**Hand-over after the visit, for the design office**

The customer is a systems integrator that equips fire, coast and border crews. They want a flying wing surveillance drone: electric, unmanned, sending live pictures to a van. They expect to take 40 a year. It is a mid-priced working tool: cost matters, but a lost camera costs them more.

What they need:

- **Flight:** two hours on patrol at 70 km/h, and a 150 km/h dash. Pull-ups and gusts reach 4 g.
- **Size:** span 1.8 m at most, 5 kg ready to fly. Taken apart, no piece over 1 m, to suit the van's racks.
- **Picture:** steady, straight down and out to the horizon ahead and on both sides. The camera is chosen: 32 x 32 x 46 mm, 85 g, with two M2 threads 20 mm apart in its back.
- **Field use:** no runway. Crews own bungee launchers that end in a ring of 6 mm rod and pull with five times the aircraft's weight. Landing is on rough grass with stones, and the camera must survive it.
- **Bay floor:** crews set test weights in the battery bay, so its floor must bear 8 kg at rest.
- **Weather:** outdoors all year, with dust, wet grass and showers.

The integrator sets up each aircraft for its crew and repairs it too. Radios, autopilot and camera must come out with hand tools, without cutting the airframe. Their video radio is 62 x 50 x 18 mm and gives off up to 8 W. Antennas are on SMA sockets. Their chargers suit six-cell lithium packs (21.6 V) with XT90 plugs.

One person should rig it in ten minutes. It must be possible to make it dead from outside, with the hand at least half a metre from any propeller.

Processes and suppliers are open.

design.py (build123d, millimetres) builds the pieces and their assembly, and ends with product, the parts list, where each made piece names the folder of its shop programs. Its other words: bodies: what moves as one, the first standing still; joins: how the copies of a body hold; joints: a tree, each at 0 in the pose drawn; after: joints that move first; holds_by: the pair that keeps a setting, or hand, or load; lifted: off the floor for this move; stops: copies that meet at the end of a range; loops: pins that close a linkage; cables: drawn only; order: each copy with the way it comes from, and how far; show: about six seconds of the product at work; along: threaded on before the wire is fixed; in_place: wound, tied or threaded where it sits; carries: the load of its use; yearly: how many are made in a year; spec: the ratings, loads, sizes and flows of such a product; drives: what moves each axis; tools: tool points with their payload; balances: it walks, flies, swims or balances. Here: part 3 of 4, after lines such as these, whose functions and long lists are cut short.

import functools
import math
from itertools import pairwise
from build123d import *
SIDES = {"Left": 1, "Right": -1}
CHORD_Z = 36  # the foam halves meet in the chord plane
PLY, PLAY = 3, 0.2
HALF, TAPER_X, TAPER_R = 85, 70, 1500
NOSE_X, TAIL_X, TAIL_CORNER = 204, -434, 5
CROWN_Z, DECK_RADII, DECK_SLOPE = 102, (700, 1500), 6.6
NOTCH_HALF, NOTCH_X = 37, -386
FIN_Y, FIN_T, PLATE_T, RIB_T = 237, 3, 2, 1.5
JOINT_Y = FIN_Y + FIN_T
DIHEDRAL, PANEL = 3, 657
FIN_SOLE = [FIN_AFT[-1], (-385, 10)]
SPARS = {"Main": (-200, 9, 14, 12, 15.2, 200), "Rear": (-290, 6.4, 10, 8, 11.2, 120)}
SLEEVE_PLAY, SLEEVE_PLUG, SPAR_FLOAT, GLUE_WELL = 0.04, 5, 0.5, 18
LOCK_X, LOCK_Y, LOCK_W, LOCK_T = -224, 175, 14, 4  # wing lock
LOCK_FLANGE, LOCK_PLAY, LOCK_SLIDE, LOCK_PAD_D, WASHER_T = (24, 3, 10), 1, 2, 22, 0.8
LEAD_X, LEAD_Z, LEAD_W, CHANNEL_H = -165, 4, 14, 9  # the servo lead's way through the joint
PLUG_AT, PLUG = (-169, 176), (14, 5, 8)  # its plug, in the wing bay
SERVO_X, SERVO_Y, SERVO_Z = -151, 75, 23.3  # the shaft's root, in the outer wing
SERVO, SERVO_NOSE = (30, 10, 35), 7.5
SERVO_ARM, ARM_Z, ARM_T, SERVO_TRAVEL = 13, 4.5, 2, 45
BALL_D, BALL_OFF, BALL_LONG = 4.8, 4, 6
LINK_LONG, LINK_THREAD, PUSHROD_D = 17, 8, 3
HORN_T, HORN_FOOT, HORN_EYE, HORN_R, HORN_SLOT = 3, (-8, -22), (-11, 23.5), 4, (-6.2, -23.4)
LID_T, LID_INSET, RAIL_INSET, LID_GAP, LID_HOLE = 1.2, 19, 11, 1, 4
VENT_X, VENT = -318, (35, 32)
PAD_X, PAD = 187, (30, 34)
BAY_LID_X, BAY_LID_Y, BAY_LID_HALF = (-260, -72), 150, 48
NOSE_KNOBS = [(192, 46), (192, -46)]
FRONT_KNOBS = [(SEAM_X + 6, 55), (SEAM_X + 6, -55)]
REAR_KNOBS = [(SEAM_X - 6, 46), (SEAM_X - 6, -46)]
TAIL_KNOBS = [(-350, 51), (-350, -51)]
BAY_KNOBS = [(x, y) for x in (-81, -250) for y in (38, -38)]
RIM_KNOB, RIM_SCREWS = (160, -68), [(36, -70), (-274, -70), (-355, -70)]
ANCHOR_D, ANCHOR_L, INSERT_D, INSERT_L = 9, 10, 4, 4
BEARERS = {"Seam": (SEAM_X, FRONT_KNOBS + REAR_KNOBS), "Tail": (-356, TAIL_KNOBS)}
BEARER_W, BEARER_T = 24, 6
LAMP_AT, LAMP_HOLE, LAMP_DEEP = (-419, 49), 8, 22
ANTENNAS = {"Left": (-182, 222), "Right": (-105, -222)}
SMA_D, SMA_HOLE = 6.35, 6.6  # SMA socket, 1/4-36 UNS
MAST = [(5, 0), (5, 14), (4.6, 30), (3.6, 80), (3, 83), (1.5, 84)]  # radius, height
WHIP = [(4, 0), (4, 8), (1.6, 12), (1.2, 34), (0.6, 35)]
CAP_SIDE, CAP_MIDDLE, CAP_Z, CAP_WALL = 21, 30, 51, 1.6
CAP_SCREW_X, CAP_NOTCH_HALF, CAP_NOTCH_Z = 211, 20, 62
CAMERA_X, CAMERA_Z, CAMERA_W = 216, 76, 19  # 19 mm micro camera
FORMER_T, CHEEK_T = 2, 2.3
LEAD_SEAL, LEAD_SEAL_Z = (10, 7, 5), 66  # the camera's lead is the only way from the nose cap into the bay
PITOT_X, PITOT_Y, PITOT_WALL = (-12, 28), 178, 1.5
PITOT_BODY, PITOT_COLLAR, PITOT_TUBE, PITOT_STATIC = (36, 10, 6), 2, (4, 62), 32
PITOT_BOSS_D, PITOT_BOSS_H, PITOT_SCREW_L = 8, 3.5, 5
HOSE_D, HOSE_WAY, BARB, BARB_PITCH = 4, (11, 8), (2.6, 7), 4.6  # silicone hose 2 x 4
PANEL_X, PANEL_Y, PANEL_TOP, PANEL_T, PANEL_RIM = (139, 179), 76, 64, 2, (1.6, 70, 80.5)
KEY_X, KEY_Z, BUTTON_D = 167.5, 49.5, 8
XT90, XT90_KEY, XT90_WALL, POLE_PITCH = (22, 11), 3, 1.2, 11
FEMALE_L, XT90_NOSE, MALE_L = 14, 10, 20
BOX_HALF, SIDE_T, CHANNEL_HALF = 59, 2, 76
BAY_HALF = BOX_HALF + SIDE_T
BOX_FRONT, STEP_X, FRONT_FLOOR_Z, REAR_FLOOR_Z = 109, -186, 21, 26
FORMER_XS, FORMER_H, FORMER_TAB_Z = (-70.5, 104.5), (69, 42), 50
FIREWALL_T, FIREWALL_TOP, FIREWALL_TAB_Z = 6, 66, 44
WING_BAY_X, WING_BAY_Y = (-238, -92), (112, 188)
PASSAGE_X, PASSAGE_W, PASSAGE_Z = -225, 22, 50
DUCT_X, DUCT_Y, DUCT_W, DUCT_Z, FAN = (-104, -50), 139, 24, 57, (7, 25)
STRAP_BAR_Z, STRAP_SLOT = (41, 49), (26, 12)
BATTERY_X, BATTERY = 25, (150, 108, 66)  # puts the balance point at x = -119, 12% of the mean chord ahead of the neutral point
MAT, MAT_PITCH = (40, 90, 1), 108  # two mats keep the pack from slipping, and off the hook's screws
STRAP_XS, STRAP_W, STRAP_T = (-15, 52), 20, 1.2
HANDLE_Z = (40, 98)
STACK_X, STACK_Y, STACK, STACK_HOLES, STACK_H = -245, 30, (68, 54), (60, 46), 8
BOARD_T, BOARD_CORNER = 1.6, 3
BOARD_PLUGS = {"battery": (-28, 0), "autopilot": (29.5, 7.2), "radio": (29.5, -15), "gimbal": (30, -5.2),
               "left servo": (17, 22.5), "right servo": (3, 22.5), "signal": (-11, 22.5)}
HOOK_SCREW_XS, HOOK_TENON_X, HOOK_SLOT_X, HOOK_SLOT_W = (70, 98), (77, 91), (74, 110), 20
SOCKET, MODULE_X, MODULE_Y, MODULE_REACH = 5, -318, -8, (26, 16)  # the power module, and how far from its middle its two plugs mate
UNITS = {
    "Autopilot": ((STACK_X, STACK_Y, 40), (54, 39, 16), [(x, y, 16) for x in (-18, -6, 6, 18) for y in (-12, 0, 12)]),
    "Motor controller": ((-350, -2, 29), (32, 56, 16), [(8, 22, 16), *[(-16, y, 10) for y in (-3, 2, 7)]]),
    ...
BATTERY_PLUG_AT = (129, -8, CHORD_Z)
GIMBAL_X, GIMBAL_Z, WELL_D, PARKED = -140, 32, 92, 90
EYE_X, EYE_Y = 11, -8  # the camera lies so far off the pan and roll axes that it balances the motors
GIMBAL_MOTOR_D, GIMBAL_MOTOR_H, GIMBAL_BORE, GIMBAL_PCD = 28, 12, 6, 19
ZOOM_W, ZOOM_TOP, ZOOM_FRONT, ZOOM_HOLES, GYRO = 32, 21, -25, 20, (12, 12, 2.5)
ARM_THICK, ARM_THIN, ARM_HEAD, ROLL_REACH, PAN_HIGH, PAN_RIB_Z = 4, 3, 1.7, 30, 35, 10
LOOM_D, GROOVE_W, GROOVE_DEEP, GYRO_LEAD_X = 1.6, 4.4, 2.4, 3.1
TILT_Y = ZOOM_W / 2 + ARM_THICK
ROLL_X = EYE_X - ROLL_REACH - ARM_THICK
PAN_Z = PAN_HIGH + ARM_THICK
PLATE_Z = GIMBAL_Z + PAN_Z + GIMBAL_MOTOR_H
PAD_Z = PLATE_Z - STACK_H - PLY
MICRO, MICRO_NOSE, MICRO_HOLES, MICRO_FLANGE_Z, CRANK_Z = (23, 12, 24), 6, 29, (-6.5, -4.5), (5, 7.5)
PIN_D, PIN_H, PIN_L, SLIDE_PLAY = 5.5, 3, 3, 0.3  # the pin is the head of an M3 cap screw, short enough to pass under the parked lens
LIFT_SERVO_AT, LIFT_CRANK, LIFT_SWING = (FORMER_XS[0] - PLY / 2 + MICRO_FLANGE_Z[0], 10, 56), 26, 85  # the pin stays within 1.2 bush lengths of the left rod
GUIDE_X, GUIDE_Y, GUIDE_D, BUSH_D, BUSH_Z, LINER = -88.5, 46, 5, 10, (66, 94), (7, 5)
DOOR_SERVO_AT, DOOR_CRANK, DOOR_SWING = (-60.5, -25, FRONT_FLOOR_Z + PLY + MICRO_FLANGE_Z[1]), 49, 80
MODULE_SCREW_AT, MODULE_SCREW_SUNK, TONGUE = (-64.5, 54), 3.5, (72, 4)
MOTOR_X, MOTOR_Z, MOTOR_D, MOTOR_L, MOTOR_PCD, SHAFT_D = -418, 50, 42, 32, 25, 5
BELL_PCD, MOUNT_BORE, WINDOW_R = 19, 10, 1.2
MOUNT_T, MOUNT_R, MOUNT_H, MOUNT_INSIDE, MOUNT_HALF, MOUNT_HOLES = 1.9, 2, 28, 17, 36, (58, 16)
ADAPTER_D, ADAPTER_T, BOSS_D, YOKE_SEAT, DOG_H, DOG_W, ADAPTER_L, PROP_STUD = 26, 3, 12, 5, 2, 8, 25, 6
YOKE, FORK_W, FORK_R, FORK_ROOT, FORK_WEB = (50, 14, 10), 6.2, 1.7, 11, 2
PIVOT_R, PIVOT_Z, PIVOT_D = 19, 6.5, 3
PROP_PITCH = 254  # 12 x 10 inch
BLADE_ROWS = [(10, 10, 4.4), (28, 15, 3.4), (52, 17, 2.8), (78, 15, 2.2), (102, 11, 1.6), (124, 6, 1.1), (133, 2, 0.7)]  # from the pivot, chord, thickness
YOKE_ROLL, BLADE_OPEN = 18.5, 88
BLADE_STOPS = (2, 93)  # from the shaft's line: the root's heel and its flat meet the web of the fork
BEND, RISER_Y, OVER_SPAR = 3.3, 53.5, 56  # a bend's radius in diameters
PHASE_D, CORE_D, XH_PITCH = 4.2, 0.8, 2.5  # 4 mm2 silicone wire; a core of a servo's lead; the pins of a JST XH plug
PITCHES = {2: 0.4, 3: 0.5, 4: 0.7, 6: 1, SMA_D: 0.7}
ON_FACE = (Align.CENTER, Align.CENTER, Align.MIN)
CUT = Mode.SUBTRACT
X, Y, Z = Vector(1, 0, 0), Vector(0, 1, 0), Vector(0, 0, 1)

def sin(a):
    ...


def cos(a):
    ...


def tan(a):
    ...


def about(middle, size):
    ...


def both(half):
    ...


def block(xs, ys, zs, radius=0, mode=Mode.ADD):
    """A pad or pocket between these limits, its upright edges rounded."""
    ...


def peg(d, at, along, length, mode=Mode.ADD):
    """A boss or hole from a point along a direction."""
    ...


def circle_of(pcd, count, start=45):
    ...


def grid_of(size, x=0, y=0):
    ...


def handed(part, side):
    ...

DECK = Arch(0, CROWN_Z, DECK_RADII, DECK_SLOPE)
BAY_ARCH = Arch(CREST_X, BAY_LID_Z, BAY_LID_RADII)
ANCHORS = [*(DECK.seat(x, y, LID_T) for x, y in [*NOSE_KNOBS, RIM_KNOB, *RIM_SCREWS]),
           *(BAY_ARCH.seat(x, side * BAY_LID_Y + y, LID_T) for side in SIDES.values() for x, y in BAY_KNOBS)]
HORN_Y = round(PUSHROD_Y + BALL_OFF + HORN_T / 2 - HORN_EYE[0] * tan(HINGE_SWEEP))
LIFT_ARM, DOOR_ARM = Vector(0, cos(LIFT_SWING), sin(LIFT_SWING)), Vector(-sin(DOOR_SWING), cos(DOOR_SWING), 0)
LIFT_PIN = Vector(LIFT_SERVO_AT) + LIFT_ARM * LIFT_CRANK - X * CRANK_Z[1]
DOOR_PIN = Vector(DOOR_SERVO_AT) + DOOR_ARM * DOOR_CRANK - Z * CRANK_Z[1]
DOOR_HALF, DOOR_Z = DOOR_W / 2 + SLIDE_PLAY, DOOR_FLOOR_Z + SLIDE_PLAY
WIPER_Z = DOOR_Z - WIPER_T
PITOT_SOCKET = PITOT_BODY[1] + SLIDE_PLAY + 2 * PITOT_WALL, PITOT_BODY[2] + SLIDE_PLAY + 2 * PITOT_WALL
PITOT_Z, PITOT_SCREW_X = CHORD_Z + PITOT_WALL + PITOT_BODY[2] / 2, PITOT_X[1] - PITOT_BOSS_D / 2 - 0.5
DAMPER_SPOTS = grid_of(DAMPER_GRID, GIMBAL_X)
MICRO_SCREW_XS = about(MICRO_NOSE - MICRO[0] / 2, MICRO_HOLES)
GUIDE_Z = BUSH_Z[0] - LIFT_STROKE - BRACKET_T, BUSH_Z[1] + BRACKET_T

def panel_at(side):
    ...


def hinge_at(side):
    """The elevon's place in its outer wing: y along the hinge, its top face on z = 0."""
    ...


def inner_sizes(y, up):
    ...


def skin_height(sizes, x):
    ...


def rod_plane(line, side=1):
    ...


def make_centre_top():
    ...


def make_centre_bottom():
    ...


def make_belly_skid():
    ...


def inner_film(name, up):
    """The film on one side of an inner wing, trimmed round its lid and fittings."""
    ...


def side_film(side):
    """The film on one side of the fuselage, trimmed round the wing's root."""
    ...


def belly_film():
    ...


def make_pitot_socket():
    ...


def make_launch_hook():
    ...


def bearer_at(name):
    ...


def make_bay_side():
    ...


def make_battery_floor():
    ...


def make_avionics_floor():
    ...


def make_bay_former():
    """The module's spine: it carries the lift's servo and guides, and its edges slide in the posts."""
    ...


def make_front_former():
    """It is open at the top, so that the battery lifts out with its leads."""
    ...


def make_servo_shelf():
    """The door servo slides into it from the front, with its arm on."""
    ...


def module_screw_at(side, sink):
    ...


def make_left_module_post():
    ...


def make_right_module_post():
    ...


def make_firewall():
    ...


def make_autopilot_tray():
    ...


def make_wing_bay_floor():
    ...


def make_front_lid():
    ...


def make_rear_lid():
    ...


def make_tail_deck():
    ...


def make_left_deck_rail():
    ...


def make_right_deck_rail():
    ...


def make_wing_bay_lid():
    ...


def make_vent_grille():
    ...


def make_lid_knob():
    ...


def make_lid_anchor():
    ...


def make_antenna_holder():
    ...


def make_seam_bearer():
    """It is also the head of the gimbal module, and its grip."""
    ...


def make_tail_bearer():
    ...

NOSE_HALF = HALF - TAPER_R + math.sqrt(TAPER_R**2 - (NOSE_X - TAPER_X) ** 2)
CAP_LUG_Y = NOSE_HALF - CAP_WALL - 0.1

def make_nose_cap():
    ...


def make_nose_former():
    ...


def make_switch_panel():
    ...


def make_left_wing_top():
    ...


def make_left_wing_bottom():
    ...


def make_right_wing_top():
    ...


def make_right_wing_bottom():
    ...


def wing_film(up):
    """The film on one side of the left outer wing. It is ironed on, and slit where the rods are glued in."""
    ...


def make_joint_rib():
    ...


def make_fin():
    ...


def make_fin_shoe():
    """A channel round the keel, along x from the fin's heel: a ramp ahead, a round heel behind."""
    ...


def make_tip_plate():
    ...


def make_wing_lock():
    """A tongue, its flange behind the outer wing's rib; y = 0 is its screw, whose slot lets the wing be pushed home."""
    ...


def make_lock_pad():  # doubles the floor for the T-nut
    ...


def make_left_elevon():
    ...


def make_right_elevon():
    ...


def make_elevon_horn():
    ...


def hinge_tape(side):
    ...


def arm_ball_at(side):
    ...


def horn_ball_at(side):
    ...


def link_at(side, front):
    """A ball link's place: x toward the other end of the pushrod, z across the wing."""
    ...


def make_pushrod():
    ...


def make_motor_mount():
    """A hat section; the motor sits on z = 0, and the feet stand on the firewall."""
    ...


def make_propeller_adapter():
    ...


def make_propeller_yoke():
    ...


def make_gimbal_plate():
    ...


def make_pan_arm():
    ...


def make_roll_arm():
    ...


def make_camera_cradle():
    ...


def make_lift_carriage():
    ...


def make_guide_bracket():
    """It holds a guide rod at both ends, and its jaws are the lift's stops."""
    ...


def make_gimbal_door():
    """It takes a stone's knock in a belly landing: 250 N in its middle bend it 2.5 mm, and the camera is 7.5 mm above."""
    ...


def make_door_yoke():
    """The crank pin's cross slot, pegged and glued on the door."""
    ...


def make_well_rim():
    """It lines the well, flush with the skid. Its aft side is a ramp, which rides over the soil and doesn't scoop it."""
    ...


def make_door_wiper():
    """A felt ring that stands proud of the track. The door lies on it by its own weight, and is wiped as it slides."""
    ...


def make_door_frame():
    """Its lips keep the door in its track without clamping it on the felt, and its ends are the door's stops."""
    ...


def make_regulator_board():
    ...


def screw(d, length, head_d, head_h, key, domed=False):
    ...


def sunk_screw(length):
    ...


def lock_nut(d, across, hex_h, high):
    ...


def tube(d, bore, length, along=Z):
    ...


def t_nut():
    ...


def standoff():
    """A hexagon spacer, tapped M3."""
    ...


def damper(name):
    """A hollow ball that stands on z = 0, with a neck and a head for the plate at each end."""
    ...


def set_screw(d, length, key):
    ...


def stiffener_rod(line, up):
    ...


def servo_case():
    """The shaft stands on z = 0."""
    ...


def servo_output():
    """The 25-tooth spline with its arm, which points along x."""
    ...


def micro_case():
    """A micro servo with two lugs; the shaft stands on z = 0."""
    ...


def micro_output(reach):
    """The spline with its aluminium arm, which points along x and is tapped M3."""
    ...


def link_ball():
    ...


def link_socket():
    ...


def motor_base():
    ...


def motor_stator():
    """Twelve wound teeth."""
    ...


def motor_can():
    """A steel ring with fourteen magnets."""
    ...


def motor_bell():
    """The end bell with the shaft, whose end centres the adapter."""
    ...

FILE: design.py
def blade():
    """A pusher blade, opened: it points along x from its pivot on y, and blows toward +z."""
    folded, opened = BLADE_STOPS[0], BLADE_STOPS[1] - 90
    web, shoulder = PIVOT_Z - FORK_WEB, YOKE[0] / 2 - PIVOT_R
    flat = web * cos(opened) - shoulder * sin(opened)
    heel = (web + flat * sin(folded)) / cos(folded)
    with BuildPart() as part:
        with BuildSketch(Plane.XZ):
            with BuildLine():
                Polyline((-flat, 0), (-heel, flat), (shoulder, flat), (BLADE_ROWS[0][0] + 1, 2.2), (BLADE_ROWS[0][0] + 1, -2.2), (shoulder + 1, -flat), (0, -flat))
                CenterArc((0, 0), flat, 180, 90)
            make_face()
        extrude(amount=(FORK_W - PLAY) / 2, both=True)
        for reach, chord, thick in BLADE_ROWS:
            with BuildSketch(Plane.YZ.offset(reach)):
                Ellipse(chord / 2, thick / 2, rotation=math.degrees(math.atan(PROP_PITCH / (2 * math.pi * (PIVOT_R + reach)))))
        loft()
        peg(PIVOT_D + 0.1, (0, -FORK_W, 0), Y, 2 * FORK_W, CUT)
    return part.part


def gimbal_stator():
    """Its foot stands on z = 0; the encoder lies in the foot."""
    with BuildPart() as stator:
        peg(GIMBAL_MOTOR_D, (0, 0, 0), Z, 4)
        peg(22, (0, 0, 4), Z, 3.6)
        peg(8.05, (0, 0, 1.1), Z, GIMBAL_MOTOR_H, CUT)
        peg(10, (0, 0, 0), Z, 1.1, CUT)
        for x, y in circle_of(GIMBAL_PCD, 4):
            peg(2, (x, y, 0), Z, 4, CUT)
    return stator.part


def gimbal_rotor():
    with BuildPart() as rotor:
        peg(GIMBAL_MOTOR_D, (0, 0, 4.4), Z, GIMBAL_MOTOR_H - 4.4)
        peg(22.8, (0, 0, 4.4), Z, 3.55, CUT)
        peg(8, (0, 0, 0.3), Z, 8)
        peg(9.5, (0, 0, 0.3), Z, 0.75)
        peg(GIMBAL_BORE, (0, 0, 0), Z, GIMBAL_MOTOR_H, CUT)
        for x, y in circle_of(GIMBAL_PCD, 4):
            peg(2, (x, y, GIMBAL_MOTOR_H), -Z, 4.1, CUT)
    return rotor.part


def zoom_camera():
    with BuildPart() as camera:
        block(about(0, ZOOM_W), about(0, ZOOM_W), (ZOOM_FRONT + 10, ZOOM_TOP), 2)
        peg(28, (0, 0, ZOOM_FRONT), Z, 10)
        peg(23, (0, 0, ZOOM_FRONT), Z, 1.5, CUT)
        for y in about(0, ZOOM_HOLES):
            peg(2, (0, y, ZOOM_TOP), -Z, 4, CUT)
    return camera.part


def nose_camera():
    with BuildPart() as camera:
        block(both(7), about(0, CAMERA_W), about(0, CAMERA_W))
        fillet(camera.edges().filter_by(Axis.X), 2.5)
        peg(11, (7, 0, 0), X, 3)
        peg(14, (10, 0, 0), X, 5)
        peg(10, (15, 0, 0), -X, 0.8, CUT)
        for side in SIDES.values():
            peg(2, (0, side * CAMERA_W / 2, 0), -side * Y, 4.5, CUT)
    return camera.part

def pitot_probe():
    """Its collar bears on x = 0. The static holes lie eight diameters behind the tip and ten ahead of the wing."""
    (long, wide, high), (d, length) = PITOT_BODY, PITOT_TUBE
    tip = PITOT_COLLAR + length
    with BuildPart() as probe:
        block((-long, 0), about(0, wide), about(0, high))
        block((0, PITOT_COLLAR), about(0, wide + 2), about(0, high + 2))
        peg(d, (PITOT_COLLAR, 0, 0), X, length)
        chamfer(probe.edges().sort_by(Axis.X)[-1], 0.9)
        peg(1.5, (tip, 0, 0), -X, PITOT_STATIC / 2, CUT)
        peg(1, (tip - PITOT_STATIC, -d, 0), Y, 2 * d, CUT)
        for y in about(0, BARB_PITCH):
            peg(BARB[0], (-long, y, 0), -X, BARB[1])
    return probe.part


def lead_seal():
    with BuildPart() as seal:
        block((NOSE_X - LEAD_SEAL[0], NOSE_X), about(0, LEAD_SEAL[1]), (LEAD_SEAL_Z, LEAD_SEAL_Z + LEAD_SEAL[2]))
        peg(1.7, (NOSE_X, 0, LEAD_SEAL_Z + LEAD_SEAL[2] / 2), -X, LEAD_SEAL[0], CUT)
    return seal.part


def fan():
    """Frame, struts and hub; it blows along -x."""
    thick, wide = FAN
    with BuildPart() as frame:
        Box(thick, wide, wide)
        peg(wide - 1.6, (-thick / 2, 0, 0), X, thick, CUT)
        peg(wide / 2, (-thick / 2, 0, 0), X, thick - 0.5)
        for ys, zs in ((about(0, 1.5), about(0, wide)), (about(0, wide), about(0, 1.5))):
            block((-thick / 2, 1 - thick / 2), ys, zs)
    return frame.part


def antenna_socket():
    with BuildPart() as socket:
        peg(SMA_D, (0, 0, -12), Z, 20)
        with BuildSketch():
            RegularPolygon(4, 6, major_radius=False)
        extrude(amount=2)
    return socket.part


def antenna(rows):
    """A sheathed whip through (radius, height) rows, which screws onto its socket."""
    with BuildPart() as whip:
        with BuildSketch(Plane.XZ):
            Polygon((0, 0), *rows, (0, rows[-1][1]), align=None)
        revolve(axis=Axis.Z)
        peg(SMA_D, (0, 0, 0), Z, 7, CUT)
    return whip.part


def unit(name, fins=0):
    """A cased electronic unit in its place, with its keyed sockets and its cooling fins."""
    foot, (long, wide, high), sockets = UNITS[name]
    with BuildPart() as case:
        block(about(0, long), about(0, wide), (0, high), min(long, wide, high) / 5)
        if fins:
            with Locations((0, 0, high)), GridLocations(0, 4, 1, fins):
                Box(long + 1, 2.4, 8, mode=CUT)
        with Locations(*sockets):
            Box(SOCKET, SOCKET, SOCKET)
    return Pos(foot) * case.part


def wing_connector(male):
    """Three poles with a latch; the halves meet at x = 0."""
    long, wide, high = PLUG
    with BuildPart() as half:
        block((0, long if male else -long), about(0, wide), (0, high))
        gap = 0 if male else 0.1
        block((0, -6 - gap), about(0, wide - 2 + gap), about(high / 2, high - 2 + gap), mode=Mode.ADD if male else CUT)
    return half.part


def xt90_section(y, inset=0):
    """Two cut corners let it mate one way round only."""
    wide, high = XT90
    with BuildSketch(Plane.XZ.offset(-y)) as section:
        with Locations((0, high / 2)):
            Rectangle(wide - 2 * inset, high - 2 * inset)
        chamfer(section.vertices().group_by(Axis.X)[-1], XT90_KEY - 0.6 * inset)
    return section.sketch


def battery_connector(male):
    """The halves meet at y = 0; the female's nose points along y."""
    poles = [(x, XT90[1] / 2) for x in about(0, POLE_PITCH)]
    with BuildPart() as half:
        if male:
            extrude(xt90_section(0), MALE_L, dir=Y)
            extrude(xt90_section(0, XT90_WALL), XT90_NOSE + PLAY, dir=Y, mode=CUT)
            for x, z in poles:  # split pins, which spring into their bushes
                peg(4.5, (x, XT90_NOSE + PLAY, z), -Y, XT90_NOSE - 2)
        else:
            extrude(xt90_section(0), FEMALE_L, dir=-Y)
            extrude(xt90_section(0, XT90_WALL + 0.1), XT90_NOSE, dir=Y)
            for x, z in poles:
                peg(4.47, (x, XT90_NOSE, z), -Y, XT90_NOSE - 1, CUT)
    return half.part


def power_module():
    """It plugs in between the feed and the motor controller."""
    with BuildPart() as module:
        add(unit("Power module"))
        for place, male in ((FEED_AT, True), (OUTLET_AT, False)):
            add(place * battery_connector(male))
    return module.part


def arming_key():
    """A plug whose poles are bridged, with an eye to pull it by."""
    with BuildPart() as key:
        add(battery_connector(True))
        peg(14, (0, MALE_L, XT90[1] / 2 - 2), Z, 4)
        peg(4, (0, MALE_L + 3, 0), Z, XT90[1], CUT)
    return key.part


def battery_handle():
    """A loop of webbing, bonded to both sides of the pack."""
    low, high = HANDLE_Z
    with BuildPart() as handle:
        with BuildSketch(Plane.YZ), Locations((0, low)):
            RectangleRounded(BATTERY[1] + 2 * STRAP_T, 2 * (high - low), 14)
            RectangleRounded(BATTERY[1], 2 * (high - low - STRAP_T), 14 - STRAP_T, mode=CUT)
        extrude(amount=STRAP_W / 2, both=True)
        split(bisect_by=Plane.XY.offset(low))
    return handle.part


def battery_strap():
    """It lies over the pack, and each end laps round a bar of the box and closes on itself."""
    (low, high), top, half = STRAP_BAR_Z, FRONT_FLOOR_Z + PLY + MAT[2] + BATTERY[2], BATTERY[1] / 2
    with BuildPart() as strap:
        for grow, mode in ((STRAP_T, Mode.ADD), (0, CUT)):
            foot = BOX_HALF - STRAP_T + grow
            with BuildSketch(Plane.YZ) as arch:
                Polygon((-foot, high), (foot, high), (half + grow, top + grow), (-half - grow, top + grow), align=None)
                fillet(arch.vertices().group_by(Axis.Y)[-1], 7 + grow)
            extrude(amount=STRAP_W / 2, both=True, mode=mode)
        with BuildSketch(Plane.YZ), Locations(*[(y, (low + high) / 2) for y in both(BOX_HALF + SIDE_T / 2)]):
            RectangleRounded(SIDE_T + 2 * STRAP_T, high - low + 2 * STRAP_T, STRAP_T)
            Rectangle(SIDE_T, high - low, mode=CUT)
        extrude(amount=STRAP_W / 2, both=True)
    return strap.part


def battery_mat():
    with BuildPart() as mat:
        block(about(0, MAT[0]), about(0, MAT[1]), (0, MAT[2]), 3)
    return mat.part


def battery():
    with BuildPart() as pack:
        Box(*BATTERY, align=ON_FACE)
        fillet(pack.edges().filter_by(Axis.X), 8)
    return pack.part


def tail_lamp():
    with BuildPart() as lamp:
        peg(LAMP_HOLE - 0.5, (0, 0, 0), -Z, 10)
        peg(LAMP_HOLE + 1.5, (0, 0, 0), Z, 1.5)
        peg(5, (0, 0, 1.5), Z, 2)
    return lamp.part


def safety_switch():
    x, _, _ = UNITS["Safety switch"][0]
    with BuildPart() as switch:
        add(unit("Safety switch"))
        peg(BUTTON_D, (x, PANEL_Y, KEY_Z), Y, PANEL_T + 2)
    return switch.part


def camera_gyro():
    with BuildPart() as gyro:
        Box(*GYRO, align=ON_FACE)
    return gyro.part


def nose_pad():
    with BuildPart() as pad:
        extrude(DECK.band(PAD_X - PAD[0], PAD_X + PAD[0], -0.8, 0), HALF, both=True)
        block(about(PAD_X, PAD[0]), about(0, PAD[1]), (0, CROWN_Z), 3, Mode.INTERSECT)
    return pad.part


# ---------------------------------------------------------------- places

def facing(at, z, x=None):
    return Location(Plane(origin=at, x_dir=x, z_dir=z))


def side_view(y, side, thick, z=0):
    """The place of a sheet that is drawn in side view, its inner face at y."""
    return Pos(0, side * (y + thick / 2) + thick / 2, z) * Rot(90, 0, 0)


def front_view(x):
    return facing((x, 0, 0), X, Y)


def turned(side):
    return Rot(0, 0, 90 - 90 * side)


def ring(place, pcd, z=0):
    return [place * Pos(x, y, z) for x, y in circle_of(pcd, 4)]


def antenna_at(name):
    x, y = ANTENNAS[name]
    return Pos(x, y, CHORD_Z + skin_height(inner_sizes(abs(y), 1), x))


def blade_at(k):
    return YOKE_AT * Rot(0, 0, 180 * k) * Pos(PIVOT_R, 0, PIVOT_Z)


BOTH = list(SIDES.values())
FLIP = Rot(180, 0, 0)
DECK_KNOBS = NOSE_KNOBS + [RIM_KNOB] + FRONT_KNOBS + REAR_KNOBS + TAIL_KNOBS
KNOB_PLACES = [*(DECK.seat(*spot) for spot in DECK_KNOBS), *(BAY_ARCH.seat(x, side * BAY_LID_Y + y) for side in BOTH for x, y in BAY_KNOBS)]
BEARER_INSERTS = [DECK.seat(x, y, LID_T + 0.05) for _, knobs in BEARERS.values() for x, y in knobs]
FLOOR_TOP, STACK_TOP = REAR_FLOOR_Z + PLY, REAR_FLOOR_Z + PLY + STACK_H
TRAY_SPOTS, BOARD_SPOTS = (grid_of(STACK_HOLES, STACK_X, side * STACK_Y) for side in BOTH)
GIMBAL = Pos(GIMBAL_X, 0, GIMBAL_Z)
CAMERA_AT = GIMBAL * Pos(EYE_X, EYE_Y, 0) * Rot(0, -PARKED, 0)
GIMBAL_MOTORS = {"Pan": GIMBAL * facing((0, 0, PAN_Z + GIMBAL_MOTOR_H), -Z, X),
                 "Roll": GIMBAL * facing((ROLL_X - GIMBAL_MOTOR_H, 0, 0), X, Y),
                 "Tilt": GIMBAL * facing((EYE_X, EYE_Y + TILT_Y + GIMBAL_MOTOR_H, 0), -Y, X)}
LIFT_AT, DOOR_AT = facing(LIFT_SERVO_AT, -X, -Y), facing(DOOR_SERVO_AT, -Z, -Y)
LUG_SCREWS = [*[LIFT_AT * Pos(x, 0, MICRO_FLANGE_Z[1]) for x in MICRO_SCREW_XS], *[DOOR_AT * Pos(x, 0, MICRO_FLANGE_Z[1] + PLY) for x in MICRO_SCREW_XS]]
KEY_AT = Pos(KEY_X - XT90[1] / 2, PANEL_Y + PANEL_T, KEY_Z) * Rot(0, 90, 0)
INLET_AT = Pos(BATTERY_PLUG_AT) * turned(-1)
FEED_AT, OUTLET_AT = Pos(MODULE_X, MODULE_Y - MODULE_REACH[0], FLOOR_TOP), Pos(MODULE_X, MODULE_Y + MODULE_REACH[1], FLOOR_TOP)
PITOT_AT = Pos(PITOT_X[1], PITOT_Y, PITOT_Z)
SHOE_AT = Pos(*FIN_SOLE[0], FIN_T / 2) * Rot(0, 0, math.degrees(math.atan2(FIN_SOLE[1][1] - FIN_SOLE[0][1], FIN_SOLE[1][0] - FIN_SOLE[0][0])))
FAN_AT = Pos(WING_BAY_X[1] - FAN[0] / 2 - 0.5, -DUCT_Y, CHORD_Z + FAN[1] / 2)
MOUNT_AT, MOTOR_AT = facing((MOTOR_X, 0, MOTOR_Z), X, Y), facing((MOTOR_X, 0, MOTOR_Z), -X, Z)
BELL_AT = facing((MOTOR_X, 0, MOTOR_Z), -X, (0, -cos(YOKE_ROLL), sin(YOKE_ROLL)))
ADAPTER_AT = BELL_AT * Pos(0, 0, MOTOR_L)
YOKE_AT = ADAPTER_AT * Pos(0, 0, YOKE_SEAT)
SERVO_AT = {side: panel_at(side) * Pos(SERVO_X, side * SERVO_Y, SERVO_Z) for side in BOTH}
BALLS = [panel_at(side) * ball(side) for side in BOTH for ball in (arm_ball_at, horn_ball_at)]
LINKS = [panel_at(side) * link_at(side, front) for side in BOTH for front in (True, False)]


def spar(name):
    x, high, d, bore, _, length = SPARS[name]
    half = JOINT_Y + length - SLEEVE_PLUG - SPAR_FLOAT
    return Pos(x, -half, CHORD_Z + high) * tube(d, bore, 2 * half, Y)


def sleeve(name, side=None):
    """The centre body's sleeve, or that of one outer wing, whose far end is plugged."""
    x, high, d, _, outside, length = SPARS[name]
    start, length = (JOINT_Y, length) if side else (-FIN_Y, 2 * FIN_Y)
    with BuildPart() as part:
        peg(outside, (0, 0, 0), Y, length)
        peg(d + PLAY, (0, 0, 0), Y, length - SLEEVE_PLUG * bool(side), CUT)
    return Pos(x, 0, CHORD_Z + high) * turned(side or 1) * Pos(0, start, 0) * part.part


if __name__ == "__main__":
    m2, m3, m4 = screw(2, 6, 4, 1.6, 1.5, True), screw(3, 6, 5.7, 1.65, 2, True), screw(4, 10, 7.6, 2.2, 2.5, True)
    insert, spacer, tee = tube(INSERT_D, 3, INSERT_L, -Z), standoff(), t_nut()
    bay_side, bracket, wing_floor, rib, fin, tip_plate = make_bay_side(), make_guide_bracket(), make_wing_bay_floor(), make_joint_rib(), make_fin(), make_tip_plate()
    knob, anchor, bay_lid, lock, horn, pushrod = make_lid_knob(), make_lid_anchor(), make_wing_bay_lid(), make_wing_lock(), make_elevon_horn(), make_pushrod()
    lock_pad, holder, shoe = make_lock_pad(), make_antenna_holder(), make_fin_shoe()
    stator, rotor, bearing = gimbal_stator(), gimbal_rotor(), tube(11, SHAFT_D, 5)
    assembly = Compound(children=[
        make_centre_bottom(),  # Centre bottom-1
        make_centre_top(),  # Centre top-1
        make_belly_skid(),  # Belly skid-1
        inner_film("Left", 1),  # Left upper root film-1
        inner_film("Left", -1),  # Left lower root film-1
        inner_film("Right", 1),  # Right upper root film-1
        inner_film("Right", -1),  # Right lower root film-1
        side_film(1),  # Left side film-1
        side_film(-1),  # Right side film-1
        belly_film(),  # Belly film-1
        make_well_rim(),  # Well rim-1
        Pos(GIMBAL_X, 0, WIPER_Z) * make_door_wiper(),  # Door wiper-1
        Pos(GIMBAL_X, 0, DOOR_Z) * make_gimbal_door(),  # Gimbal door-1
        make_door_yoke(),  # Door yoke-1
        make_door_frame(),  # Door frame-1
        *[side_view(BOX_HALF, side, SIDE_T) * bay_side for side in BOTH],  # Bay side
        Pos(0, 0, FRONT_FLOOR_Z) * make_battery_floor(),  # Battery floor-1
        Pos(0, 0, REAR_FLOOR_Z) * make_avionics_floor(),  # Avionics floor-1
        front_view(FORMER_XS[0] - PLY / 2) * make_bay_former(),  # Bay former-1
        front_view(FORMER_XS[1] - PLY / 2) * make_front_former(),  # Front former-1
        make_launch_hook(),  # Launch hook-1
        *[Pos(x, 0, FRONT_FLOOR_Z) * insert for x in HOOK_SCREW_XS],  # Hook insert
        *[Pos(x, 0, FRONT_FLOOR_Z + PLY - PLAY / 2) * sunk_screw(8) for x in HOOK_SCREW_XS],  # Hook screw
        Pos(0, 0, FRONT_FLOOR_Z) * make_servo_shelf(),  # Servo shelf-1
        make_left_module_post(),  # Left module post-1
        make_right_module_post(),  # Right module post-1
        *[module_screw_at(side, BEARER_T) * insert for side in BOTH],  # Post insert
        *[module_screw_at(side, MODULE_SCREW_SUNK) * m3 for side in BOTH],  # Module screw
        front_view(NOTCH_X) * make_firewall(),  # Firewall-1
        *[facing((NOTCH_X + FIREWALL_T, y, z), -X) * tee for y, z in grid_of(MOUNT_HOLES, 0, MOTOR_Z)],  # Firewall nut
        *[Pos(0, side * BAY_LID_Y, CHORD_Z - PLY / 2) * Rot(90 - 90 * side, 0, 0) * Pos(0, 0, -PLY / 2) * wing_floor for side in BOTH],  # Wing bay floor
        *[Pos(LOCK_X, side * LOCK_Y, CHORD_Z - 2 * PLY) * lock_pad for side in BOTH],  # Lock pad
        *[Pos(LOCK_X, side * LOCK_Y, CHORD_Z - 2 * PLY) * tee for side in BOTH],  # Wing lock nut
        sleeve("Main"),  # Main centre sleeve-1
        sleeve("Rear"),  # Rear centre sleeve-1
        spar("Main"),  # Main spar-1
        spar("Rear"),  # Rear spar-1
        *[side_view(y, side, RIB_T, CHORD_Z) * rib for y in (FIN_Y - RIB_T, JOINT_Y) for side in BOTH],  # Joint rib
        *[Pos(PLUG_AT[0], side * PLUG_AT[1], CHORD_Z) * wing_connector(False) for side in BOTH],  # Wing socket
        *[Pos(PLUG_AT[0], side * PLUG_AT[1], CHORD_Z) * wing_connector(True) for side in BOTH],  # Wing plug
        *[side_view(FIN_Y, side, FIN_T) * fin for side in BOTH],  # Fin
        *[side_view(FIN_Y, side, FIN_T) * SHOE_AT * shoe for side in BOTH],  # Fin shoe
        *[Pos(LOCK_X, side * LOCK_Y, CHORD_Z) * turned(side) * lock for side in BOTH],  # Wing lock
        *[Pos(LOCK_X, side * LOCK_Y, CHORD_Z + LOCK_T) * tube(9, 4.3, WASHER_T) for side in BOTH],  # Wing lock washer
        *[Pos(LOCK_X, side * LOCK_Y, CHORD_Z + LOCK_T + WASHER_T) * m4 for side in BOTH],  # Wing lock screw
        panel_at(1) * make_left_wing_top(),  # Left wing top-1
        panel_at(1) * make_left_wing_bottom(),  # Left wing bottom-1
        panel_at(-1) * make_right_wing_top(),  # Right wing top-1
        panel_at(-1) * make_right_wing_bottom(),  # Right wing bottom-1
        panel_at(1) * wing_film(1),  # Left upper film-1
        panel_at(1) * wing_film(-1),  # Left lower film-1
        panel_at(-1) * handed(wing_film(1), -1),  # Right upper film-1
        panel_at(-1) * handed(wing_film(-1), -1),  # Right lower film-1
        *[sleeve("Main", side) for side in BOTH],  # Main wing sleeve
        *[sleeve("Rear", side) for side in BOTH],  # Rear wing sleeve
        *[panel_at(side) * rod_plane("Front", side).location * stiffener_rod("Front", 1) for side in BOTH],  # Upper front rod
        *[panel_at(side) * rod_plane("Rear", side).location * stiffener_rod("Rear", 1) for side in BOTH],  # Upper rear rod
        *[panel_at(side) * rod_plane("Front", side).location * stiffener_rod("Front", -1) for side in BOTH],  # Lower front rod
        *[panel_at(side) * rod_plane("Rear", side).location * stiffener_rod("Rear", -1) for side in BOTH],  # Lower rear rod
        *[panel_at(side) * side_view(PANEL, side, PLATE_T) * tip_plate for side in BOTH],  # Tip plate
        panel_at(1) * hinge_at(1) * make_left_elevon(),  # Left elevon-1
        panel_at(-1) * hinge_at(-1) * make_right_elevon(),  # Right elevon-1
        panel_at(1) * hinge_tape(1),  # Left hinge tape-1
        panel_at(-1) * hinge_tape(-1),  # Right hinge tape-1
        *[panel_at(side) * hinge_at(side) * Pos(0, side * HORN_Y, 0) * horn for side in BOTH],  # Elevon horn
        *[SERVO_AT[side] * facing((0, 0, 0), side * Y, X) * servo_case() for side in BOTH],  # Servo case
        *[SERVO_AT[side] * facing((0, 0, 0), side * Y, Z) * servo_output() for side in BOTH],  # Servo arm
        *[place * Pos(LINK_LONG - LINK_THREAD, 0, 0) * pushrod for place in LINKS[::2]],  # Pushrod
        *[place * link_socket() for place in LINKS],  # Link socket
        *[place * facing((LINK_LONG, 0, 0), X, Z) * lock_nut(PUSHROD_D, 5.5, 1.5, 1.5) for place in LINKS],  # Jam nut
        *[place * link_ball() for place in BALLS],  # Link ball
        *[place * Pos(0, 0, BALL_LONG - BALL_OFF) * screw(2, 12, 3.8, 2, 1.5) for place in BALLS],  # Link screw
        *[place * Pos(0, 0, -BALL_OFF - thick) * FLIP * lock_nut(2, 4, 1.6, 2.2) for place, thick in zip(BALLS, (ARM_T, HORN_T) * 2)],  # Link nut
        make_front_lid(),  # Front lid-1
        make_rear_lid(),  # Rear lid-1
        make_tail_deck(),  # Tail deck-1
        make_left_deck_rail(),  # Left deck rail-1
        make_right_deck_rail(),  # Right deck rail-1
        DECK.seat(VENT_X, 0) * make_vent_grille(),  # Vent grille-1
        nose_pad(),  # Grip pad-1
        *[Pos(0, side * BAY_LID_Y, 0) * bay_lid for side in BOTH],  # Wing bay lid
        bearer_at("Seam") * make_seam_bearer(),  # Seam bearer-1
        bearer_at("Tail") * make_tail_bearer(),  # Tail bearer-1
        *[place * insert for place in BEARER_INSERTS],  # Bearer insert
        *[place * anchor for place in ANCHORS],  # Lid anchor
        *[place * insert for place in ANCHORS],  # Anchor insert
        *[place * knob for place in KNOB_PLACES],  # Lid knob
        *[DECK.seat(*spot) * m3 for spot in RIM_SCREWS],  # Rim screw
        make_nose_former(),  # Nose former-1
        make_nose_cap(),  # Nose cap-1
        *[facing((CAP_SCREW_X, side * CAP_LUG_Y, CAP_Z), side * Y) * insert for side in BOTH],  # Nose insert
        *[facing((CAP_SCREW_X, side * NOSE_HALF, CAP_Z), side * Y) * m3 for side in BOTH],  # Nose screw
        Pos(CAMERA_X, 0, CAMERA_Z) * nose_camera(),  # Nose camera-1
        *[facing((CAMERA_X, side * (CAMERA_W / 2 + 0.1 + CHEEK_T), CAMERA_Z), side * Y) * m2 for side in BOTH],  # Nose camera screw
        lead_seal(),  # Lead seal-1
        make_pitot_socket(),  # Pitot socket-1
        Pos(PITOT_SCREW_X, PITOT_Y, CHORD_Z + PITOT_SOCKET[1] + PITOT_BOSS_H) * insert,  # Pitot insert-1
        Pos(PITOT_SCREW_X, PITOT_Y, PITOT_Z + PITOT_BODY[2] / 2 + PITOT_SCREW_L) * set_screw(3, PITOT_SCREW_L, 1.5),  # Pitot screw-1
        PITOT_AT * pitot_probe(),  # Pitot probe-1
        *[antenna_at(name) * turned(side) * holder for name, side in SIDES.items()],  # Antenna holder
        *[antenna_at(name) * antenna_socket() for name in SIDES],  # Antenna socket
        antenna_at("Left") * Pos(0, 0, 2) * antenna(WHIP),  # Control antenna-1
        antenna_at("Right") * Pos(0, 0, 2) * antenna(MAST),  # Video antenna-1
        DECK.seat(*LAMP_AT) * tail_lamp(),  # Tail lamp-1
        make_switch_panel(),  # Switch panel-1
        safety_switch(),  # Safety switch-1
        KEY_AT * battery_connector(False),  # Arming socket-1
        KEY_AT * arming_key(),  # Arming key-1
        MOUNT_AT * make_motor_mount(),  # Motor mount-1
        *[facing((NOTCH_X - MOUNT_T, y, z), -X) * m4 for y, z in grid_of(MOUNT_HOLES, 0, MOTOR_Z)],  # Mount screw
        *[place * m3 for place in ring(MOUNT_AT, MOTOR_PCD, MOUNT_T)],  # Motor screw
        MOTOR_AT * motor_base(),  # Motor base-1
        MOTOR_AT * motor_stator(),  # Motor stator-1
        *[MOTOR_AT * Pos(0, 0, z) * bearing for z in (1.5, MOTOR_L - 9.5)],  # Motor bearing
        BELL_AT * motor_can(),  # Motor rotor-1
        BELL_AT * motor_bell(),  # Motor bell-1
        ADAPTER_AT * make_propeller_adapter(),  # Propeller adapter-1
        *[place * m3 for place in ring(ADAPTER_AT, BELL_PCD, ADAPTER_T)],  # Adapter screw
        YOKE_AT * make_propeller_yoke(),  # Propeller yoke-1
        YOKE_AT * Pos(0, 0, YOKE[2]) * tube(12, 6.4, 1.6),  # Propeller washer-1
        YOKE_AT * Pos(0, 0, YOKE[2] + 1.6) * lock_nut(PROP_STUD, 10, 5.2, 7),  # Propeller nut-1
        *[blade_at(k) * Rot(0, BLADE_OPEN - 90, 0) * blade() for k in (0, 1)],  # Propeller blade
        *[blade_at(k) * facing((0, YOKE[1] / 2, 0), Y) * screw(PIVOT_D, 20, 5.5, 3, 2.5) for k in (0, 1)],  # Pivot bolt
        *[blade_at(k) * facing((0, -YOKE[1] / 2, 0), -Y) * lock_nut(PIVOT_D, 5.5, 2.4, 4) for k in (0, 1)],  # Pivot nut
        LIFT_AT * micro_case(),  # Lift servo case-1
        facing(LIFT_SERVO_AT, -X, LIFT_ARM) * micro_output(LIFT_CRANK),  # Lift servo arm-1
        DOOR_AT * micro_case(),  # Door servo case-1
        facing(DOOR_SERVO_AT, -Z, DOOR_ARM) * micro_output(DOOR_CRANK),  # Door servo arm-1
        *[place * screw(2, 8, 4, 1.6, 1.5, True) for place in LUG_SCREWS],  # Lug screw
        *[place * Pos(0, 0, MICRO_FLANGE_Z[0] - MICRO_FLANGE_Z[1] - PLY) * FLIP * lock_nut(2, 4, 1.6, 2.2) for place in LUG_SCREWS],  # Lug nut
        *[facing(pin, out) * screw(3, PIN_L, PIN_D, PIN_H, 2.5) for pin, out in ((LIFT_PIN, -X), (DOOR_PIN, -Z))],  # Crank pin
        *[Pos(0, y, 0) * bracket for y in both(GUIDE_Y)],  # Guide bracket
        *[Pos(GUIDE_X, y, GUIDE_Z[0] + 1) * tube(GUIDE_D, 3, round(GUIDE_Z[1] - GUIDE_Z[0] - 1)) for y in both(GUIDE_Y)],  # Guide rod
        make_lift_carriage(),  # Lift carriage-1
        *[Pos(GUIDE_X, GUIDE_Y, z) * tube(LINER[0], GUIDE_D + 0.06, LINER[1]) for z in (BUSH_Z[0], BUSH_Z[1] - LINER[1])],  # Guide liner
        *[Pos(x, y, PAD_Z + PLY) * damper("Gimbal") for x, y in DAMPER_SPOTS],  # Gimbal damper
        Pos(GIMBAL_X, 0, PLATE_Z) * make_gimbal_plate(),  # Gimbal plate-1
        *[place * stator for place in GIMBAL_MOTORS.values()],  # Gimbal stator
        *[place * rotor for place in GIMBAL_MOTORS.values()],  # Gimbal rotor
        *[spot * FLIP * m2 for place in GIMBAL_MOTORS.values() for spot in ring(place, GIMBAL_PCD, -ARM_THIN)],  # Stator screw
        *[spot * m2 for place in GIMBAL_MOTORS.values() for spot in ring(place, GIMBAL_PCD, GIMBAL_MOTOR_H + ARM_THICK - ARM_HEAD)],  # Rotor screw
        GIMBAL * make_pan_arm(),  # Pan arm-1
        GIMBAL * make_roll_arm(),  # Roll arm-1
        CAMERA_AT * make_camera_cradle(),  # Camera cradle-1
        CAMERA_AT * zoom_camera(),  # Zoom camera-1
        *[CAMERA_AT * Pos(0, y, ZOOM_TOP + ARM_THIN) * m2 for y in about(0, ZOOM_HOLES)],  # Zoom camera screw
        CAMERA_AT * Pos(0, 0, ZOOM_TOP + ARM_THIN) * camera_gyro(),  # Camera gyro-1
        *[Pos(x, y, FLOOR_TOP) * damper("Tray") for x, y in TRAY_SPOTS],  # Tray damper
        *[Pos(x, y, FLOOR_TOP) * spacer for x, y in BOARD_SPOTS],  # Board spacer
        *[Pos(x, y, REAR_FLOOR_Z) * FLIP * m3 for x, y in BOARD_SPOTS],  # Floor screw

        Pos(STACK_X, STACK_Y, STACK_TOP) * make_autopilot_tray(),  # Autopilot tray-1
        Pos(STACK_X, -STACK_Y, STACK_TOP) * make_regulator_board(),  # Regulator board-1
        *[Pos(x, y, STACK_TOP + BOARD_T) * m3 for x, y in BOARD_SPOTS],  # Board screw
        unit("Autopilot"),  # Autopilot-1
        unit("Motor controller", 13),  # Motor controller-1
        power_module(),  # Power module-1
        FEED_AT * battery_connector(False),  # Feed socket-1
        OUTLET_AT * battery_connector(True),  # Controller plug-1
        unit("Satellite receiver"),  # Satellite receiver-1
        unit("Control receiver"),  # Control receiver-1
        unit("Video radio", 11),  # Video radio-1
        FAN_AT * fan(),  # Radio fan-1
        unit("Airspeed sensor"),  # Airspeed sensor-1
        unit("Rangefinder"),  # Rangefinder-1
        unit("Gimbal controller"),  # Gimbal controller-1
        *[Pos(x, 0, FRONT_FLOOR_Z + PLY) * battery_mat() for x in about(BATTERY_X, MAT_PITCH)],  # Battery mat
        Pos(BATTERY_X, 0, FRONT_FLOOR_Z + PLY + MAT[2]) * battery(),  # Battery-1
        Pos(sum(STRAP_XS) / 2, 0, 0) * battery_handle(),  # Battery handle-1
        *[Pos(x, 0, 0) * battery_strap() for x in STRAP_XS],  # Battery strap
        INLET_AT * battery_connector(False),  # Power socket-1
        INLET_AT * battery_connector(True),  # Power plug-1
    ])


# ---------------------------------------------------------------- harness

def xyz(v):
    return [round(c, 3) for c in Vector(v)]


def way(place, along=Z):
    return xyz((place * Pos(along)).position - place.position)


def cable(d, finish, *corners):
    """A lead along straight runs, rounded at each corner; a body's name among the corners holds from there on."""
    body, bodies, spots = "airframe", [], []
    for corner in corners:
        if isinstance(corner, str):
            body = corner
        else:
            bodies.append(body)
            spots.append(Vector(corner))
    runs = [(b - a).normalized() for a, b in pairwise(spots)]
    through, radius = [(bodies[0], spots[0], runs[0])], BEND * d
    for body, spot, (before, after) in zip(bodies[1:], spots[1:], pairwise(runs)):
        half = before.get_angle(after) / 2
        if half > 20:
            middle = spot + (after - before).normalized() * radius * (1 / cos(half) - 1)
            through += [(body, spot - before * radius * tan(half), before), (body, middle, (before + after).normalized()), (body, spot + after * radius * tan(half), after)]
        else:
            through += [(body, spot - before * radius * tan(half), before), (body, spot + after * radius * tan(half), after)][half < 1:]
    through.append((bodies[-1], spots[-1], runs[-1]))
    return {"d": d, "finish": finish, "through": [[body, xyz(at), xyz(along)] for body, at, along in through]}


def port(name, k, out=Z):
    """The mouth of a unit's socket."""
    foot, _, sockets = UNITS[name]
    return Vector(foot) + Vector(sockets[k]) + out * SOCKET / 2


def header(name, dy=0):
    x, y = BOARD_PLUGS[name]
    return Vector(STACK_X + x, y + dy - STACK_Y, STACK_TOP + BOARD_T)


def rise(spot, z):
    return [spot, (spot.X, spot.Y, z)]


def drop(spot, z):
    return rise(spot, z)[::-1]


def passage(side, lane, top, y):
    """Down beside the stack, out through the passage, and forward over the main spar."""
    x = PASSAGE_X + lane
    return [(x, side * RISER_Y, top), (x, side * RISER_Y, PASSAGE_Z - 3.5), (x, side * WING_BAY_Y[0], PASSAGE_Z - 3.5), (x, side * y, OVER_SPAR), (SPARS["Main"][0] + 10, side * y, OVER_SPAR)]


def channel(lane, y, top):
    """From the nose bay aft along the left channel, and up beside the autopilot."""
    x, low = PASSAGE_X + lane, REAR_FLOOR_Z + 4
    return [(BOX_FRONT, y, low), (x + 11, y, low), (x, y, low + 13), (x, RISER_Y, low + 13), (x, RISER_Y, top)]


def to_radio(lane, top, k):
    mouth = port("Video radio", k, -X)
    return [*passage(-1, lane, top, -mouth.Y), mouth - X * 8, mouth]


def to_wing_socket(side, name, lane, top):
    (x, y), z = PLUG_AT, CHORD_Z + LEAD_Z
    return [*rise(header(name), top), *passage(side, lane, top, y)[:-1], *[(x - PLUG[0] - 5, side * y, high) for high in (OVER_SPAR, z)], (x - PLUG[0], side * y, z)]


def to_servo(side):
    """The servo's own lead, with a loop in the wing bay that lets its plug be drawn."""
    (x, y), z, foot = PLUG_AT, CHORD_Z + LEAD_Z, SERVO_Y - SERVO[2]
    loop = [(x + PLUG[0], y), (x + 2 * PLUG[0], y), (x + 2 * PLUG[0], y + 8), (LEAD_X, y + 8), (LEAD_X, JOINT_Y + RIB_T)]
    spots = [(LEAD_X, side * y, high) for y, high in ((foot - 11, LEAD_Z), (foot - 11, SERVO_Z - 2.5), (foot, SERVO_Z - 2.5))]
    return [*[(x, side * y, z) for x, y in loop], *[(panel_at(side) * Pos(spot)).position for spot in spots]]


def to_antenna(name):
    socket = (antenna_at(name) * Pos(0, 0, -12)).position
    return drop(socket, CHORD_Z + LEAD_Z)


def to_controller(k, top):
    mouth = port("Gimbal controller", k, Y)
    return [*drop(mouth + Y * 13, top), mouth]


def gimbal_looms():
    """Two looms of fine strands, which hang slack across the lift and twist in the hollow shafts; their 4 mm plugs pass the bores.
    One is the camera's; the other is a bus that runs from motor to motor and on to the gyroscope."""
    r, lane, clear, u_turn = GIMBAL_MOTOR_D / 2, LOOM_D / 2 + 0.1, ARM_THIN + 1.5, -20
    foot, back, side = PAN_Z + GIMBAL_MOTOR_H, ROLL_X - GIMBAL_MOTOR_H, EYE_Y + TILT_Y + GIMBAL_MOTOR_H
    under, inner, on_plate = PAN_HIGH + GROOVE_DEEP / 2, ROLL_X + ARM_THICK - GROOVE_DEEP / 2, foot + PLY + 1
    cradle = lambda *spot: (GIMBAL.inverse() * CAMERA_AT * Pos(spot)).position
    groove_y, gyro_z = ZOOM_W / 2 + GROOVE_DEEP / 2, ZOOM_TOP + ARM_THIN + GYRO[2] / 2

    def across_lift(k, x, y, z):
        mouth = port("Gimbal controller", k, Y) - GIMBAL.position
        return [mouth, mouth + Y * 4, (x, mouth.Y + 15, mouth.Z - 6), "carriage", (x, y, z)]

    looms = [
        [*across_lift(3, -49, 20, on_plate), (0, 20, on_plate), (0, lane, on_plate), (0, lane, foot - 4), "pan arm", (0, lane, under), (back - clear, lane, under),
         (back - clear, lane, -lane), (back + 4, lane, -lane), "roll arm", (inner, lane, -lane), (inner, side + clear, -lane), (EYE_X, side + clear, -lane),
         (EYE_X, side - 4, -lane), "camera", (EYE_X, EYE_Y + ZOOM_W / 2, -lane)],
        [*across_lift(4, -46, 10, foot - 2), (-10, 10, foot - 2)],
        ["carriage", (2 * lane, r, foot - 2), (2 * lane, r + 7, foot - 2), (2 * lane, r + 7, foot + 9), (0, -lane, foot + 9), (0, -lane, foot - 4),
         "pan arm", (0, -lane, under), (back + 2, -lane, under), (back + 2, -lane, r)],
        ["pan arm", (back + 2, -10, -10), (back + 2, -10, u_turn), (back - clear, -lane, u_turn), (back - clear, -lane, lane), (back + 4, -lane, lane),
         "roll arm", (inner, -lane, lane), (inner, side - 2, lane), (EYE_X - r, side - 2, lane)],
        ["roll arm", (EYE_X - 10, side - 2, -10), (EYE_X - 10, side - 2, u_turn), (EYE_X, side + clear, u_turn), (EYE_X, side + clear, lane), (EYE_X, side - 4, lane),
         "camera", cradle(lane, groove_y, 0), cradle(GYRO_LEAD_X, groove_y, gyro_z), cradle(GYRO_LEAD_X, GYRO[1] / 2, gyro_z)]]
    return [cable(LOOM_D, "black rubber", *[spot if isinstance(spot, str) else GIMBAL.position + Vector(spot) for spot in loom]) for loom in looms]


def power_leads():
    """The battery's leads end in the female half. The feed runs from the airframe's male half, its plus through the arming key, along the right channel to the feed socket;
    it is soldered on the bench, and laid in before the foam is closed. The power module and the motor controller plug in behind it."""
    leads, (plug_x, plug_y, plug_z) = [], BATTERY_PLUG_AT
    (esc_x, esc_y, _), (_, esc_w, _), _ = UNITS["Motor controller"]
    high, z, key_y = plug_z + XT90[1] / 2 + 1, FLOOR_TOP + 3.5, PANEL_Y + PANEL_T - FEMALE_L
    pole_z, feed_y, outlet_y, tap = FLOOR_TOP + XT90[1] / 2, FEED_AT.position.Y - FEMALE_L, OUTLET_AT.position.Y + MALE_L, port("Power module", 1)
    for pole, colour in ((1, "red silicone"), (-1, "black silicone")):
        x, lane = plug_x + pole * POLE_PITCH / 2, -(BAY_HALF + CHANNEL_HALF) / 2 - 3.4 * pole
        feed_x, lead_y, turn_y = MODULE_X - pole * POLE_PITCH / 2, 32 + 4 * pole, outlet_y + 17.5
        esc_at = Vector(esc_x - 1.5 - pole * POLE_PITCH / 2, esc_y + esc_w / 2, pole_z + 3 + 3.5 * pole)  # one lead crosses over the other
        start = [(x, plug_y - MALE_L, high), (x, lane, high)]
        if pole > 0:
            low, top = about(KEY_Z, POLE_PITCH)
            leads.append(cable(5, colour, start[0], (x, plug_y - 39, high), (KEY_X, plug_y - 39, high), (KEY_X, key_y, low)))
            start = [(KEY_X, key_y, top), (KEY_X, lane, top)]
        leads += [
            cable(5, colour, (BATTERY_X + BATTERY[0] / 2, lead_y, high), (x, lead_y, high), (x, plug_y + FEMALE_L, high)),
            cable(5, colour, *start, (88, lane, z), (feed_x, lane, z), (feed_x, feed_y, pole_z)),
            cable(5, colour, (feed_x, outlet_y, pole_z), (feed_x, turn_y, esc_at.Z), (esc_at.X, turn_y, esc_at.Z), esc_at),
            cable(2.2, colour, *rise(tap + Y * 1.2 * pole, 58), *drop(header("battery", 2 * pole), 58))]  # plus on pin 1
    return leads


def harness():
    leads, pilot = power_leads(), [port("Autopilot", k) for k in range(12)]
    for phase in (port("Motor controller", k, -X) for k in (1, 2, 3)):
        leads.append(cable(PHASE_D, "black silicone", phase, phase - X * 5.5, (MOTOR_X + 10, phase.Y, 67.5), (MOTOR_X, phase.Y, 67.5)))
    throttle, lamp, switch = port("Motor controller", 0), DECK.seat(*LAMP_AT, 10).position, port("Safety switch", 0, -Y)
    mast, blower, nose_z = port("Video radio", 4, -Y), port("Video radio", 5, X), LEAD_SEAL_Z + LEAD_SEAL[2] / 2
    door, lift = (DOOR_AT * Pos(0, MICRO[1] / 2, 3.5 - MICRO[2])).position, (LIFT_AT * Pos(-5, MICRO[1] / 2, 3.5 - MICRO[2])).position
    door_port, lift_port, behind = port("Gimbal controller", 5, X), port("Gimbal controller", 6, X), FORMER_XS[0] - 8.5
    for corners in (
            [*rise(pilot[0], 65), *drop(port("Power module", 0), 62)],
            [*rise(pilot[1], 65), *drop(throttle, 65)],
            [*rise(pilot[2], 65), (-300, lamp.Y, 62), (-350, lamp.Y, CHORD_Z + CHANNEL_H / 2), *drop(lamp, CHORD_Z + CHANNEL_H / 2)],
            [switch, switch - Y * 8, (138, 62, 40), (124, 68, FLOOR_TOP + 1), *channel(-7, 68, 69), *drop(pilot[5], 69)],
            [*rise(pilot[3], 65), *drop(header("signal"), 65)],
            [*rise(pilot[4], 79), *to_controller(1, 79)],
            [*rise(pilot[6], 65), *drop(port("Rangefinder", 0), 65)],
            [*rise(pilot[7], 69), *to_radio(0, 69, 2)],
            [*rise(pilot[8], 65), *passage(1, -9, 65, PITOT_Y + 3), *drop(port("Airspeed sensor", 2), OVER_SPAR)],
            [*rise(pilot[9], 65), *drop(header("autopilot"), 65)],
            [*rise(pilot[10], 69), *passage(1, 3, 69, 150), *drop(port("Satellite receiver", 0), OVER_SPAR + 1)],
            [*rise(pilot[11], 65), *passage(1, 7, 65, 126), *drop(port("Control receiver", 0), OVER_SPAR)],
            [*rise(header("radio"), 60), *to_radio(3.5, 60, 1)],
            [*rise(header("gimbal"), 78), *to_controller(0, 78)],
            [*to_controller(2, 82)[::-1], *to_radio(7, 80, 0)],
            [(CAMERA_X - 7, 0, nose_z), (170, 0, nose_z), (126, 56, 60), (124, 71, 44), (120, 72, FLOOR_TOP + 1), *channel(-5, 72, 81), *to_radio(-3.5, 81, 3)],
            [*rise(port("Control receiver", 1), 53), (ANTENNAS["Left"][0], 176, 50), (ANTENNAS["Left"][0], 186, CHORD_Z + LEAD_Z), *to_antenna("Left")],
            [mast, *to_antenna("Right")],
            [blower, (FAN_AT.position.X, blower.Y, blower.Z), (FAN_AT.position.X, -DUCT_Y - FAN[1] / 2, blower.Z)]):
        leads.append(cable(LOOM_D, "black rubber", *corners))
    to_door = [door, (behind, door.Y, door.Z), (behind, door_port.Y, door.Z), (door_port.X + 11, door_port.Y, door.Z), door_port + X * 11, door_port]
    to_lift = [*rise(lift, lift_port.Z), (behind, lift.Y, lift_port.Z), (behind, lift_port.Y, lift_port.Z), lift_port]
    on_pins = X * XH_PITCH / CORE_D
    for corners, first, last in ((to_wing_socket(1, "left servo", -1, 73), on_pins, Y + Z), (to_wing_socket(-1, "right servo", -7, 62), on_pins, Y + Z),
                                 (to_servo(1), Y + Z, X + Z), (to_servo(-1), Y + Z, X + Z), (to_door, Y + Z, Y + Z), (to_lift, X + Y, Y + Z)):
        for k, colour in enumerate(("orange", "red", "brown")):  # pulse, plus and ground, as pins 1 to 3
            shifts = [first, *[X + Y + Z] * (len(corners) - 2), last]
            leads.append(cable(CORE_D, f"{colour} plastic", *[Vector(spot) + shift * CORE_D * (k - 1) for spot, shift in zip(corners, shifts)]))
    for k, y in enumerate(about(PITOT_Y, BARB_PITCH)):
        mouth, barb = port("Airspeed sensor", k, X), PITOT_X[1] - PITOT_BODY[0] - BARB[1]
        leads.append(cable(HOSE_D, "clear", (barb, y, PITOT_Z), (WING_BAY_X[1] - 4, y, PITOT_Z), mouth + X * 4, mouth))
    return leads + gimbal_looms()


# ---------------------------------------------------------------- product

def copies(name, *numbers):
    """Copies 1 to n, or those of a range."""
    first, last = (1, *numbers)[-2:]
    return [f"{name}-{k}" for k in range(first, last + 1)]


def made(material, finish, *names, **words):
    return {name: {"folder": name.lower().replace(" ", "_"), "material": material, "finish": finish, **words} for name in names}


def standard(designation, *names, **words):
    return {name: {"bought": designation, **words} for name in names}


def bought(designation, material, finish, grams, *threads, **words):
    return {"bought": designation, "material": material, "finish": finish, "grams": grams, **({"threads": list(threads)} if threads else {}), **words}


def thread(d, start, along, length, male=False):
    return {"male": male, "d": d, "pitch": PITCHES[d], "from": xyz(start), "to": xyz(Vector(start) + along * length)}


def tapped(d, pcd, z, along, length):
    return [thread(d, (x, y, z), along, length) for x, y in circle_of(pcd, 4)]


def put(what, origin=None, travel=20):
    return {"put": [what] if isinstance(what, str) else list(what), **({"from": xyz(origin), "travel": travel} if origin is not None else {})}


def each(names, origins, travel=20):
    return [put(name, origin, travel) for name, origin in zip(names, origins)]


def group(name, origin, travel, *steps):
    return [{"group": name, "steps": list(steps)}, put(f"@{name}", origin, travel)]


def glued(piece, *others):
    return [[piece, other, "glue"] for other in others]


def paired(names, others, how):
    return [[a, b, how] for a, b in zip(names, others)]
